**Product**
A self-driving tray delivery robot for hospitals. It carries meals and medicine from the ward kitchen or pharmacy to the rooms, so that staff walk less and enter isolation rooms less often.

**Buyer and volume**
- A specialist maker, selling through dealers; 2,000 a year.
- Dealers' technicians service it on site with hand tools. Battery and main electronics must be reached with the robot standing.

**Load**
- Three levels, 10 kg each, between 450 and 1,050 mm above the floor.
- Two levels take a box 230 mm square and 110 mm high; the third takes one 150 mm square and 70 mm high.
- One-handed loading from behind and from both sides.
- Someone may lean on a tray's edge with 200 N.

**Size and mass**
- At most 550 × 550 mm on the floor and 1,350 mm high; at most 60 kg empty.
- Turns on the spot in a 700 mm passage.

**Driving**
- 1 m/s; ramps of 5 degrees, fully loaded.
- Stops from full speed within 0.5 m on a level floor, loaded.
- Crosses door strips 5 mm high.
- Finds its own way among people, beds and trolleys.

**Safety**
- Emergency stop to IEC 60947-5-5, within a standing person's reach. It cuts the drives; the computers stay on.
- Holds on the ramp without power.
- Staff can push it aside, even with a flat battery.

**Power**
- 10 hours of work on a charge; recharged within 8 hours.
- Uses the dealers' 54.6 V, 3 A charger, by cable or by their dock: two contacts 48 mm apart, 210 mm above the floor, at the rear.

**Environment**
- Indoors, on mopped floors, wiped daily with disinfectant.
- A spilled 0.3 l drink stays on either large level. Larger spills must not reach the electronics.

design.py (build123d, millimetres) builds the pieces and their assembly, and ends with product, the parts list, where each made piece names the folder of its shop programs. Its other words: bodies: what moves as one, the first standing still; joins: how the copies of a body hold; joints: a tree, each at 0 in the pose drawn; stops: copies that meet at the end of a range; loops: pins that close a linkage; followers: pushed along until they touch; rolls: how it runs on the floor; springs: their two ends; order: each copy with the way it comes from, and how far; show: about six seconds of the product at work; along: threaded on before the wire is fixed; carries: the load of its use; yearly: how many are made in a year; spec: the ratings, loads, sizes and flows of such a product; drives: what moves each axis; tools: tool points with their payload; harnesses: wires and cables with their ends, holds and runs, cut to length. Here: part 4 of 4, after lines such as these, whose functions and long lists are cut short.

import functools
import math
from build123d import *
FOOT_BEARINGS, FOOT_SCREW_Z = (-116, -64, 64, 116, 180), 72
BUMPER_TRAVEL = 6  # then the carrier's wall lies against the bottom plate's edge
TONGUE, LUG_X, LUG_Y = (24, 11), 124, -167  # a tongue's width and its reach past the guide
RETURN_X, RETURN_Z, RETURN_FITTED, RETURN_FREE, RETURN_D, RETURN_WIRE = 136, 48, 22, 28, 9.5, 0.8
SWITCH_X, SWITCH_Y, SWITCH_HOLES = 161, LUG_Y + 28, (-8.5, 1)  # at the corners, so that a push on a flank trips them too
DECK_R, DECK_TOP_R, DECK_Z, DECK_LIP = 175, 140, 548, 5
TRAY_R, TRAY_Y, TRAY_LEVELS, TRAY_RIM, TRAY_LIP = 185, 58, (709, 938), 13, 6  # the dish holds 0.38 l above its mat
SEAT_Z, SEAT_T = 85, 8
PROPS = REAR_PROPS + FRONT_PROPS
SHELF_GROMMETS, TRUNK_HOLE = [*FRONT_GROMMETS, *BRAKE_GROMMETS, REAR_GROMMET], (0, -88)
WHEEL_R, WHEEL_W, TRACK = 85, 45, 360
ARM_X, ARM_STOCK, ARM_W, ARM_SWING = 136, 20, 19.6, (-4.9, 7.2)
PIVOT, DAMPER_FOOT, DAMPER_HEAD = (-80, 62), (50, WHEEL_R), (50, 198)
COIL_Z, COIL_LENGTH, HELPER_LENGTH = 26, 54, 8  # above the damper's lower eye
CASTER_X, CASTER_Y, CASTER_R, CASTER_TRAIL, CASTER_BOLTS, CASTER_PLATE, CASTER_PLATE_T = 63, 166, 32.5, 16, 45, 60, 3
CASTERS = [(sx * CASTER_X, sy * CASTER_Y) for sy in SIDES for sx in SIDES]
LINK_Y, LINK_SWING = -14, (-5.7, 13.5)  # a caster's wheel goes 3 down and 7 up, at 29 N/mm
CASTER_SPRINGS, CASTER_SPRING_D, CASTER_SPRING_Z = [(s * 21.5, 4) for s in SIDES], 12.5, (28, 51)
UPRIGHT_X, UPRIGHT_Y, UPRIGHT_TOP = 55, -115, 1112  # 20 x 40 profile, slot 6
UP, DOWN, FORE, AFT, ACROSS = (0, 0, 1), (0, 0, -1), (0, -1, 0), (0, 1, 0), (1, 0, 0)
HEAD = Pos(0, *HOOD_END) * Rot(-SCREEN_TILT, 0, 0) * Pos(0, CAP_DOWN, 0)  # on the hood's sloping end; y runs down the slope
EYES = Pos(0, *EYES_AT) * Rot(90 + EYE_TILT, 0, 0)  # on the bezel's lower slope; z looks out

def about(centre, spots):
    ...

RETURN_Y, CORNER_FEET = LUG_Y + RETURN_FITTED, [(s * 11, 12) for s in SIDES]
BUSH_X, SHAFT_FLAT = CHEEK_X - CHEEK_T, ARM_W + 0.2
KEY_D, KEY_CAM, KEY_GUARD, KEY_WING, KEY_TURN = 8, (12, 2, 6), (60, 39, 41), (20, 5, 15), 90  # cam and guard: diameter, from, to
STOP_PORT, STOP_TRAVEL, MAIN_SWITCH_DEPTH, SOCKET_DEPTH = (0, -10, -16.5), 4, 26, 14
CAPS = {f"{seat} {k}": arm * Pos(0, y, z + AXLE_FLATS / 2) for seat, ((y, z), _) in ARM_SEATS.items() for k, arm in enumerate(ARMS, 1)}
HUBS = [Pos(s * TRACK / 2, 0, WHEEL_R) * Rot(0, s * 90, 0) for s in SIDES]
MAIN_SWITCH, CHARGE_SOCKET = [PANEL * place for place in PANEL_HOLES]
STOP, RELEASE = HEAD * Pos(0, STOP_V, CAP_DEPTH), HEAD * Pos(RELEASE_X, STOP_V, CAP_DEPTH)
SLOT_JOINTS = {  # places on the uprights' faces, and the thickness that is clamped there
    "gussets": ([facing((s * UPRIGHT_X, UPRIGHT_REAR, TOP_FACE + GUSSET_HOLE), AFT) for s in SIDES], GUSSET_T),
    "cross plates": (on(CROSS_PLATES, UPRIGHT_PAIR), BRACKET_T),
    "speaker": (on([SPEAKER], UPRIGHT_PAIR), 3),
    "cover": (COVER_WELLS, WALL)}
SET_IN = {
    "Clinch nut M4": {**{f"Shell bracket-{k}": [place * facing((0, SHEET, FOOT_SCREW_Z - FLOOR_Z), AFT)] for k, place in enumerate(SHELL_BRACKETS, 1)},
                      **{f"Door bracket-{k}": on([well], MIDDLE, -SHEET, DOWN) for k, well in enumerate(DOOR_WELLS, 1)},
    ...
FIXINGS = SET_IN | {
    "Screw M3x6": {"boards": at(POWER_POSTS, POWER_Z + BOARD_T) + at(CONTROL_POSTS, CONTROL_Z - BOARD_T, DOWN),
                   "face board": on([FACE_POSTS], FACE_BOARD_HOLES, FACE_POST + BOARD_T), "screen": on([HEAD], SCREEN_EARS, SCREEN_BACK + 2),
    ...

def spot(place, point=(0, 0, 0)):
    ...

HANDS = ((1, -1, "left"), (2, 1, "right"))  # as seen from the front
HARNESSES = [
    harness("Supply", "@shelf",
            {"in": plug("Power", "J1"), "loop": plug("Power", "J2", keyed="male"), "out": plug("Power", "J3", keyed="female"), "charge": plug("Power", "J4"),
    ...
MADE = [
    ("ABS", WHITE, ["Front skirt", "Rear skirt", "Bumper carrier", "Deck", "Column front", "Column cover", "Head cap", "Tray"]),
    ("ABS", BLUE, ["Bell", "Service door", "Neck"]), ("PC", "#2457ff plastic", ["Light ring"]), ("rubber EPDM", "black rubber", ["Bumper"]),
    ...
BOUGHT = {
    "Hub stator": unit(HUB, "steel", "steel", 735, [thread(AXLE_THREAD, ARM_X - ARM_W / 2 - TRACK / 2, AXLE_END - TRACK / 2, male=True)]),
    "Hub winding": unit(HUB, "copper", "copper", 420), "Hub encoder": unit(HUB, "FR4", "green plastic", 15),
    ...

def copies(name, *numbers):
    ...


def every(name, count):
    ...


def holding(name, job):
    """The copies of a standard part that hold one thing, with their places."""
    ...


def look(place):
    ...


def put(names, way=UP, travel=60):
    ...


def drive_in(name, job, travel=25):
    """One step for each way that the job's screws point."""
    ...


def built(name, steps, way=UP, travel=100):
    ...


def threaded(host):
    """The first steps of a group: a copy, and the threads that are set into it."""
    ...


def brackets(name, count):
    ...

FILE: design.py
def hub_fixed(k):
    return [f"Hub {part}-{k}" for part in ("stator", "winding", "encoder", "brake")] + copies("Bearing inner ring", 2 * k - 1, 2 * k)


def hub_turning(k):
    return [f"Hub {part}-{k}" for part in ("rotor", "magnets", "lining", "cover")] + [f"Tyre-{k}"] + copies("Bearing outer ring", 2 * k - 1, 2 * k)


def caster(k):
    return [put([f"Caster {part}-{k}" for part in ("plate", "fork", "link", "wheel")] + copies("Caster spring", 2 * k - 1, 2 * k), DOWN, 60),
            *drive_in("Screw M6x10", f"caster {k}")]


def drive_side(k, s, hand):
    out, inward = (s, 0, 0), (-s, 0, 0)
    motor = [{"put": [*hub_fixed(k), *hub_turning(k), f"Release key-{k}"]}, put(f"Axle washer-{k}", inward, 20), put(f"Axle nut-{k}", inward, 20)]
    arm = [{"put": [f"Swing arm-{k}"]}, put([f"Damper {part}-{k}" for part in ("body", "rod", "spring")] + [f"Helper spring-{k}"], AFT, 40), put(f"Damper pin-{k}", out, 30),
           *built(f"{hand} motor", motor, UP, 200), put(f"Axle cap-{k}", UP, 130), *drive_in("Cap screw M6x25", f"axle {k}")]
    bracket = [{"put": [f"{hand.title()} pivot bracket-1"]}, put(f"Pivot bush-{k}", inward, 40), put(f"Buffer-{2 * k}", DOWN, 10)]
    return [*built(f"{hand} bracket", bracket, out), {"group": f"{hand} arm", "steps": arm}, {"put": [f"@{hand} arm"], "path": [[0, 0, -3], [s * 130, 0, 0]]},
            put(f"Axle cap-{k + 2}", UP, 130), *drive_in("Cap screw M6x25", f"shaft {k}"), put(f"Damper bolt-{k}", out, 60), put(f"Nut M6-{k}", inward, 20)]


SLOPE_OUT, SLOPE_IN = look(HEAD), look(HEAD * Rot(180, 0, 0))
SLOT_NUTS = {name: round(place.position.Z) for job in SLOT_JOINTS for name, place in holding("Slot nut", job).items()}
ORDER = [
    {"put": ["Bottom plate-1"]}, put(copies("Buffer", 1, 3)), put(every("Seat prop", len(PROPS)) + every("Lower post", 4)), *drive_in("Screw M8x20", "feet"),
    *brackets("Shell bracket", len(FOOT_BEARINGS)), *drive_in("Screw M4x8", "shell brackets"),
    *brackets("Corner bracket", 2), *drive_in("Screw M4x8", "corner brackets"), *drive_in("Cap screw M4x8", "bracket pegs"), put(every("Return spring", 2), FORE, 30),
    put(every("Infrared sensor", 2)), *drive_in("Screw M3x16", "infrared"),
    *[put([f"Bumper switch-{k}", f"Switch plunger-{k}"]) for k in (1, 2)], *drive_in("Screw M3x20", "switches"),
    *built("drive", [{"put": ["Pivot shaft-1"]}, *[step for hand in HANDS for step in drive_side(*hand)]], UP, 260), *drive_in("Cap screw M6x12", "drive"),
    *built("casters", [{"put": ["Caster seat-1"]}, *[step for k in range(1, 5) for step in caster(k)]], UP, 260),
    *built("battery box", threaded("Battery box-1"), UP, 160), *drive_in("Screw M8x20", "seat"),
    *built("lidar", [{"put": ["Lidar bracket-1"]}, put("Lidar-1"), *drive_in("Screw M3x8", "lidar")], UP, 160), *drive_in("Screw M4x10", "lidar bracket"),
    put(every("Stud", 4), UP, 30),
    *built("shelf", [*threaded("Shelf-1"), put(every("Shelf grommet", len(SHELF_GROMMETS)), UP, 20),
                     put("Switch panel-1", DOWN), *drive_in("Screw M4x8", "panel"),
                     put(["Main switch-1", "Charge socket-1"], look(MAIN_SWITCH), 40), put(["Panel nut M22-1", "Panel nut M16-1"], look(MAIN_SWITCH * Rot(180, 0, 0)), 35),
                     *built("dock", [{"put": ["Dock block-1"]}, put(every("Dock contact", 2), AFT, 30), put(every("Washer M4", 2), FORE, 10),
                                     *drive_in("Cap screw M4x8", "contacts")], DOWN), put(every("Cap screw M4x35", 2), DOWN),
                     put("Motor driver-1", DOWN), *drive_in("Screw M4x8", "driver"), put(every("Sonar", 3), DOWN), *drive_in("Screw M3x8", "sonars"),
                     put(["Computer-1", "Aerial-1"]), *drive_in("Screw M4x8", "computer"), put("Fan-1"), *drive_in("Screw M4x20", "fan"),
                     put("Brake resistor-1"), *drive_in("Screw M3x8", "resistor"), put("Power board-1"), put("Control board-1", DOWN), *drive_in("Screw M3x6", "boards")]),
    put(every("Upper post", 4), UP, 30),
    *built("column frame", [{"put": ["Top plate-1"]}, put("Trunk grommet-1", UP, 20), put(every("Upright", 2)), *drive_in("Screw M5x20", "uprights"),
                            *[step for z in sorted(set(SLOT_NUTS.values()))
                              for step in (*drive_in("Peg", z), put([name for name in SLOT_NUTS if SLOT_NUTS[name] == z], UP, UPRIGHT_TOP + 20 - z))],
                            put(every("Gusset", 2), AFT), *drive_in("Screw M5x10", "gussets", 12),
                            put("Camera bracket-1", DOWN), *drive_in("Screw M4x8", "camera bracket"), put("Neck camera-1", FORE), *drive_in("Screw M3x6", "neck camera")]),
    *drive_in("Screw M8x20", "top plate"),
    *built("light", [{"put": ["Light ring-1"]}, put("Light strip-1", UP, 20)], UP, 900), *drive_in("Screw M4x8", "ring"),
    *brackets("Door bracket", 2), *drive_in("Screw M4x10", "door brackets"),
    *built("bell", [{"put": ["Neck-1"]}, put("Neck lens-1", AFT, 60), put("Bell-1", DOWN, 30)], UP, 900), *drive_in("Screw M4x10", "neck"),
    put("Deck-1", UP, 650), *drive_in("Screw M4x10", "deck", 80), put(every("Well plug", 4), UP, 20),
    put(every("Cross plate", 3), FORE), *drive_in("Screw M5x8", "cross plates"),
    put(every("Tray bracket", 2), AFT), *drive_in("Screw M5x30", "tray brackets", 35), *drive_in("Flange nut M5", "tray brackets", 10),
    put("Speaker-1", AFT), *drive_in("Screw M5x8", "speaker"),
    *built("head", [*threaded("Head bracket-1"), put(every("Head rail", 2)), *drive_in("Screw M5x12", "rails"),
                    put("Face camera-1", look(EYES)), *drive_in("Screw M3x8", "face camera"),
                    put("Face board-1", FORE), *drive_in("Screw M3x6", "face board"), put("Ceiling camera-1"), *drive_in("Screw M3x6", "ceiling camera")], UP, 120),
    *drive_in("Screw M5x35", "head bracket", 40),
    *built("column front", [*threaded("Column front-1"), put("Face lens-1", FORE)], FORE, 340),
    *built("top lens", [{"put": ["Top lens-1"]}, put("Camera collar-1", DOWN, 10)], UP, 30),
    *drive_in("Screw M4x10", "column"), put("Column cover-1", AFT, 300), *drive_in("Screw M5x8", "cover"), put(every("Tray seal", 2), AFT, 300),
    *built("screen back", threaded("Screen back-1"), SLOPE_OUT), *drive_in("Screw M5x12", "screen back"),
    put("Touch screen-1", SLOPE_OUT), *drive_in("Screw M3x6", "screen"),
    *built("head cap", [*threaded("Head cap-1"), put(["Stop switch-1", "Stop knob-1"], SLOPE_OUT), put("Release button-1", SLOPE_OUT),
                        put(["Panel nut M22-2", "Panel nut M16-2"], SLOPE_IN)], SLOPE_OUT),
    *drive_in("Screw M3x8", "cap"),
    put(every("Tray plate", 2), AFT, 300), *[step for k in (1, 2) for step in built(f"tray {k}", threaded(f"Tray-{k}"), AFT, 300)], *drive_in("Cap screw M4x12", "trays"),
    *built("bumper", [{"put": ["Bumper carrier-1"]}, *drive_in("Cap screw M4x8", "carrier pegs"), {"put": every("Nut M4", 2), "path": [[0, -8, 0], [0, 0, -30]]},
                      put("Bumper-1", DOWN, 50)], FORE, 260), put(every("Guide screw", 3), UP, 35),
    # Door and skirts come off the standing robot. Behind the rear skirt the battery slides out; behind the front one lie lidar, sensors and control board.
    put("Battery-1", AFT, 280), *built("battery lid", [{"put": ["Battery lid-1"]}, put(every("Battery pad", 2), FORE, 10)], AFT), *drive_in("Screw M5x10", "battery"),
    *built("door", [{"put": ["Service door-1"]}, put("Door seal-1", UP, 160)], AFT), *drive_in("Screw M4x8", "door"),
    *built("front skirt", [{"put": ["Front skirt-1"]}, put(every("Red window", 2), AFT, 220)], FORE, 260), put("Rear skirt-1", AFT, 260), *drive_in("Skirt screw", "skirt"),
    {"put": ["Deck mat-1", *every("Tray mat", 2)], "path": [[0, 0, 15], [0, 340, 0]]}]

JOINS = [
    *[[f"Pivot bush-{k}", f"{hand.title()} pivot bracket-1", "press"] for k, _, hand in HANDS], *[[f"Damper pin-{k}", f"Swing arm-{k}", "press"] for k in (1, 2)],
    *[[contact, "Dock block-1", "press"] for contact in every("Dock contact", 2)],
    *[[copy, host, "press"] for name in SET_IN for host in SET_IN[name] for copy in holding(name, host)],  # nuts and standoffs clinch the sheet; inserts are knurled and melted in
    *[[a, b, "glue"] for a, b in (
        ("Red window-1", "Front skirt-1"), ("Red window-2", "Front skirt-1"), ("Neck lens-1", "Neck-1"), ("Bell-1", "Neck-1"), ("Face lens-1", "Column front-1"),
        ("Top lens-1", "Column front-1"), ("Light strip-1", "Light ring-1"))],  # painted pieces are masked where they are bonded
    ["Bumper-1", "Bumper carrier-1", "glue"],  # the rubber is primed first
    *[[pad, "Battery lid-1", "glue"] for pad in every("Battery pad", 2)], ["Camera collar-1", "Top lens-1", "glue"],
    *[[seal, "Column cover-1", "glue"] for seal in every("Tray seal", 2)], ["Door seal-1", "Service door-1", "glue"],  # self-adhesive
    *[[peg, f"Upright-{1 + (place.position.X > 0)}", "press"] for level in FIXINGS["Peg"] for peg, place in holding("Peg", level).items()],
    *[[name, "Deck-1", "press"] for name in every("Well plug", 4)],
    ["Deck mat-1", "Deck-1", "rests"], ["Tray mat-1", "Tray-1", "rests"], ["Tray mat-2", "Tray-2", "rests"]]

BODIES = {"chassis": ["Bottom plate-1"], "bumper": ["Bumper carrier-1", "Bumper-1", *holding("Cap screw M4x8", "carrier pegs"), *every("Nut M4", 2)], "stop knob": ["Stop knob-1"],
          "arms": ["Pivot shaft-1", *[copy for name in ("Swing arm", "Damper pin", "Axle washer", "Axle nut") for copy in every(name, 2)], *hub_fixed(1), *hub_fixed(2),
                   *every("Axle cap", len(CAPS)), *[screw for job in CAPS for screw in holding("Cap screw M6x25", job)]]}
JOINTS = [{"name": "bumper", "type": "slide", "on": "chassis", "moves": "bumper", "at": [0, LUG_Y, RETURN_Z], "axis": AFT,
           "range": [0, BUMPER_TRAVEL]},  # struck at a corner it also slews a little in its slots
          {"name": "stop button", "type": "slide", "on": "chassis", "moves": "stop knob", "at": spot(STOP, (0, 0, 7)), "axis": SLOPE_IN, "range": [0, STOP_TRAVEL],
           "holds_by": ["Stop switch-1", "Stop knob-1"]},  # it latches inside the switch, and a twist lets it go
          {"name": "suspension", "type": "hinge", "on": "chassis", "moves": "arms", "at": [BUSH_X, *PIVOT], "axis": ACROSS, "range": list(ARM_SWING),
           "holds_by": "load"}]  # the floor holds it against its springs
STOPS = [{"joint": "bumper", "at": limit, "between": ["Bumper carrier-1", stop]} for limit, stop in ((0, "Guide screw-2"), (BUMPER_TRAVEL, "Bottom plate-1"))]
SPRINGS, LOOPS = [], []
for k, s, hand in HANDS:
    x = s * ARM_X
    BODIES |= {f"{hand} wheel": hub_turning(k), f"{hand} key": [f"Release key-{k}"], f"{hand} damper": [f"Damper body-{k}", f"Helper spring-{k}", f"Damper spring-{k}"],
               f"{hand} rod": [f"Damper rod-{k}"], f"{hand} plunger": [f"Switch plunger-{k}"]}
    JOINTS += [
        {"name": f"{hand} wheel", "type": "hinge", "on": "arms", "moves": f"{hand} wheel", "at": [s * TRACK / 2, 0, WHEEL_R], "axis": ACROSS},
        {"name": f"{hand} release", "type": "hinge", "on": "arms", "moves": f"{hand} key", "at": spot(HUBS[k - 1], (0, 0, KEY_CAM[2])), "axis": ACROSS, "range": [0, KEY_TURN],
         "holds_by": [f"Hub stator-{k}", f"Release key-{k}"]},  # its cam stops past centre inside the hub
        {"name": f"{hand} damper", "type": "hinge", "on": "chassis", "moves": f"{hand} damper", "at": [x, *DAMPER_HEAD], "axis": ACROSS},
        {"name": f"{hand} stroke", "type": "slide", "on": f"{hand} damper", "moves": f"{hand} rod", "at": [x, DAMPER_FOOT[0], DAMPER_FOOT[1] + 60], "axis": UP},
        {"name": f"{hand} plunger", "type": "slide", "on": "chassis", "moves": f"{hand} plunger", "at": [s * SWITCH_X, LUG_Y + 6, RETURN_Z], "axis": AFT, "range": [0, BUMPER_TRAVEL]}]
    STOPS += [{"joint": "suspension", "at": ARM_SWING[0], "between": [f"Swing arm-{k}", f"Buffer-{2 * k - 1}"]},
              {"joint": "suspension", "at": ARM_SWING[1], "between": [f"Axle cap-{k}", f"Buffer-{2 * k}"]}]
    LOOPS += [{"between": [f"{hand} rod", "arms"], "at": [x, *DAMPER_FOOT], "axis": ACROSS}]
    coil = [x, DAMPER_FOOT[0], DAMPER_FOOT[1] + COIL_Z]
    SPRINGS += [{"copy": f"Damper spring-{k}", "from": [f"{hand} damper", [*coil[:2], coil[2] + COIL_LENGTH]], "to": [f"{hand} rod", coil]},
                {"copy": f"Return spring-{k}", "from": ["chassis", [s * RETURN_X, RETURN_Y, RETURN_Z]], "to": ["bumper", [s * RETURN_X, LUG_Y, RETURN_Z]]}]
for k, (x, y) in enumerate(CASTERS, 1):
    coils = copies("Caster spring", 2 * k - 1, 2 * k)
    BODIES |= {f"fork {k}": [f"Caster fork-{k}", *coils], f"link {k}": [f"Caster link-{k}"], f"caster {k}": [f"Caster wheel-{k}"]}
    JOINTS += [{"name": f"swivel {k}", "type": "hinge", "on": "chassis", "moves": f"fork {k}", "at": [x, y, SEAT_Z - 10], "axis": UP},
               {"name": f"link {k}", "type": "hinge", "on": f"fork {k}", "moves": f"link {k}", "at": [x, y + LINK_Y, CASTER_R], "axis": ACROSS, "range": list(LINK_SWING),
                "holds_by": "load"},  # it drops only over a hollow
               {"name": f"caster {k}", "type": "hinge", "on": f"link {k}", "moves": f"caster {k}", "at": [x, y + CASTER_TRAIL, CASTER_R], "axis": ACROSS}]
    STOPS += [{"joint": f"link {k}", "at": limit, "between": [f"Caster link-{k}", f"Caster fork-{k}"]} for limit in LINK_SWING]
    SPRINGS += [{"copy": coil, "from": [f"fork {k}", [*seat, CASTER_SPRING_Z[1]]], "to": [f"link {k}", [*seat, CASTER_SPRING_Z[0]]]}
                for coil, seat in zip(coils, about((x, y), CASTER_SPRINGS))]

SHOW = [{"light": True, "seconds": 0.3}, {"move": {"roll": 1000}, "seconds": 2.4}, {"move": {"bumper": BUMPER_TRAVEL}, "seconds": 0.3},
        {"move": {"roll": 930, "bumper": 0, **{f"swivel {k}": 180 for k in range(1, 5)}}, "seconds": 0.8}, {"move": {"roll": 850}, "seconds": 0.8},  # it backs off at a creep
        {"move": {"stop button": STOP_TRAVEL}, "seconds": 0.3}]
LOADED = [("Deck-1", [0, 20, DECK_Z]), *[(f"Tray-{k}", [0, TRAY_Y, z - TRAY_LIP]) for k, z in enumerate(TRAY_LEVELS, 1)]]

product = {
    "name": "Hospital tray delivery robot",
    "yearly": 2000,
    "pieces": {name: {"folder": name.lower().replace(" ", "_"), "material": material, "finish": finish} for material, finish, names in MADE for name in names} | BOUGHT,
    "bodies": BODIES, "joins": JOINS, "joints": JOINTS, "stops": STOPS, "loops": LOOPS, "springs": SPRINGS,
    "followers": [{"joint": f"{hand} plunger", "between": [f"Switch plunger-{k}", "Bumper carrier-1"], "toward": -1} for k, _, hand in HANDS],
    "drives": [{"joint": f"{hand} wheel", "by": [f"Hub stator-{k}", f"Hub rotor-{k}"], "rated": 5.5, "peak": 12, "speed": 675, "brake": True} for k, _, hand in HANDS],
    "rolls": {"along": FORE, "wheels": [[f"{hand} wheel", f"Tyre-{k}"] for k, _, hand in HANDS] + [[f"caster {k}", f"Caster wheel-{k}"] for k in range(1, 5)]},
    "tools": [{"on": name, "at": point, "payload_kg": 10} for name, point in LOADED],
    "carries": [{"on": [name], "newtons": 98} for name, _ in LOADED],
    "harnesses": HARNESSES,
    "order": ORDER,
    "show": SHOW,
    "spec": {"size": [500, 500, 1200], "grams": 50000, "volts": 48, "run_hours": 10},
}
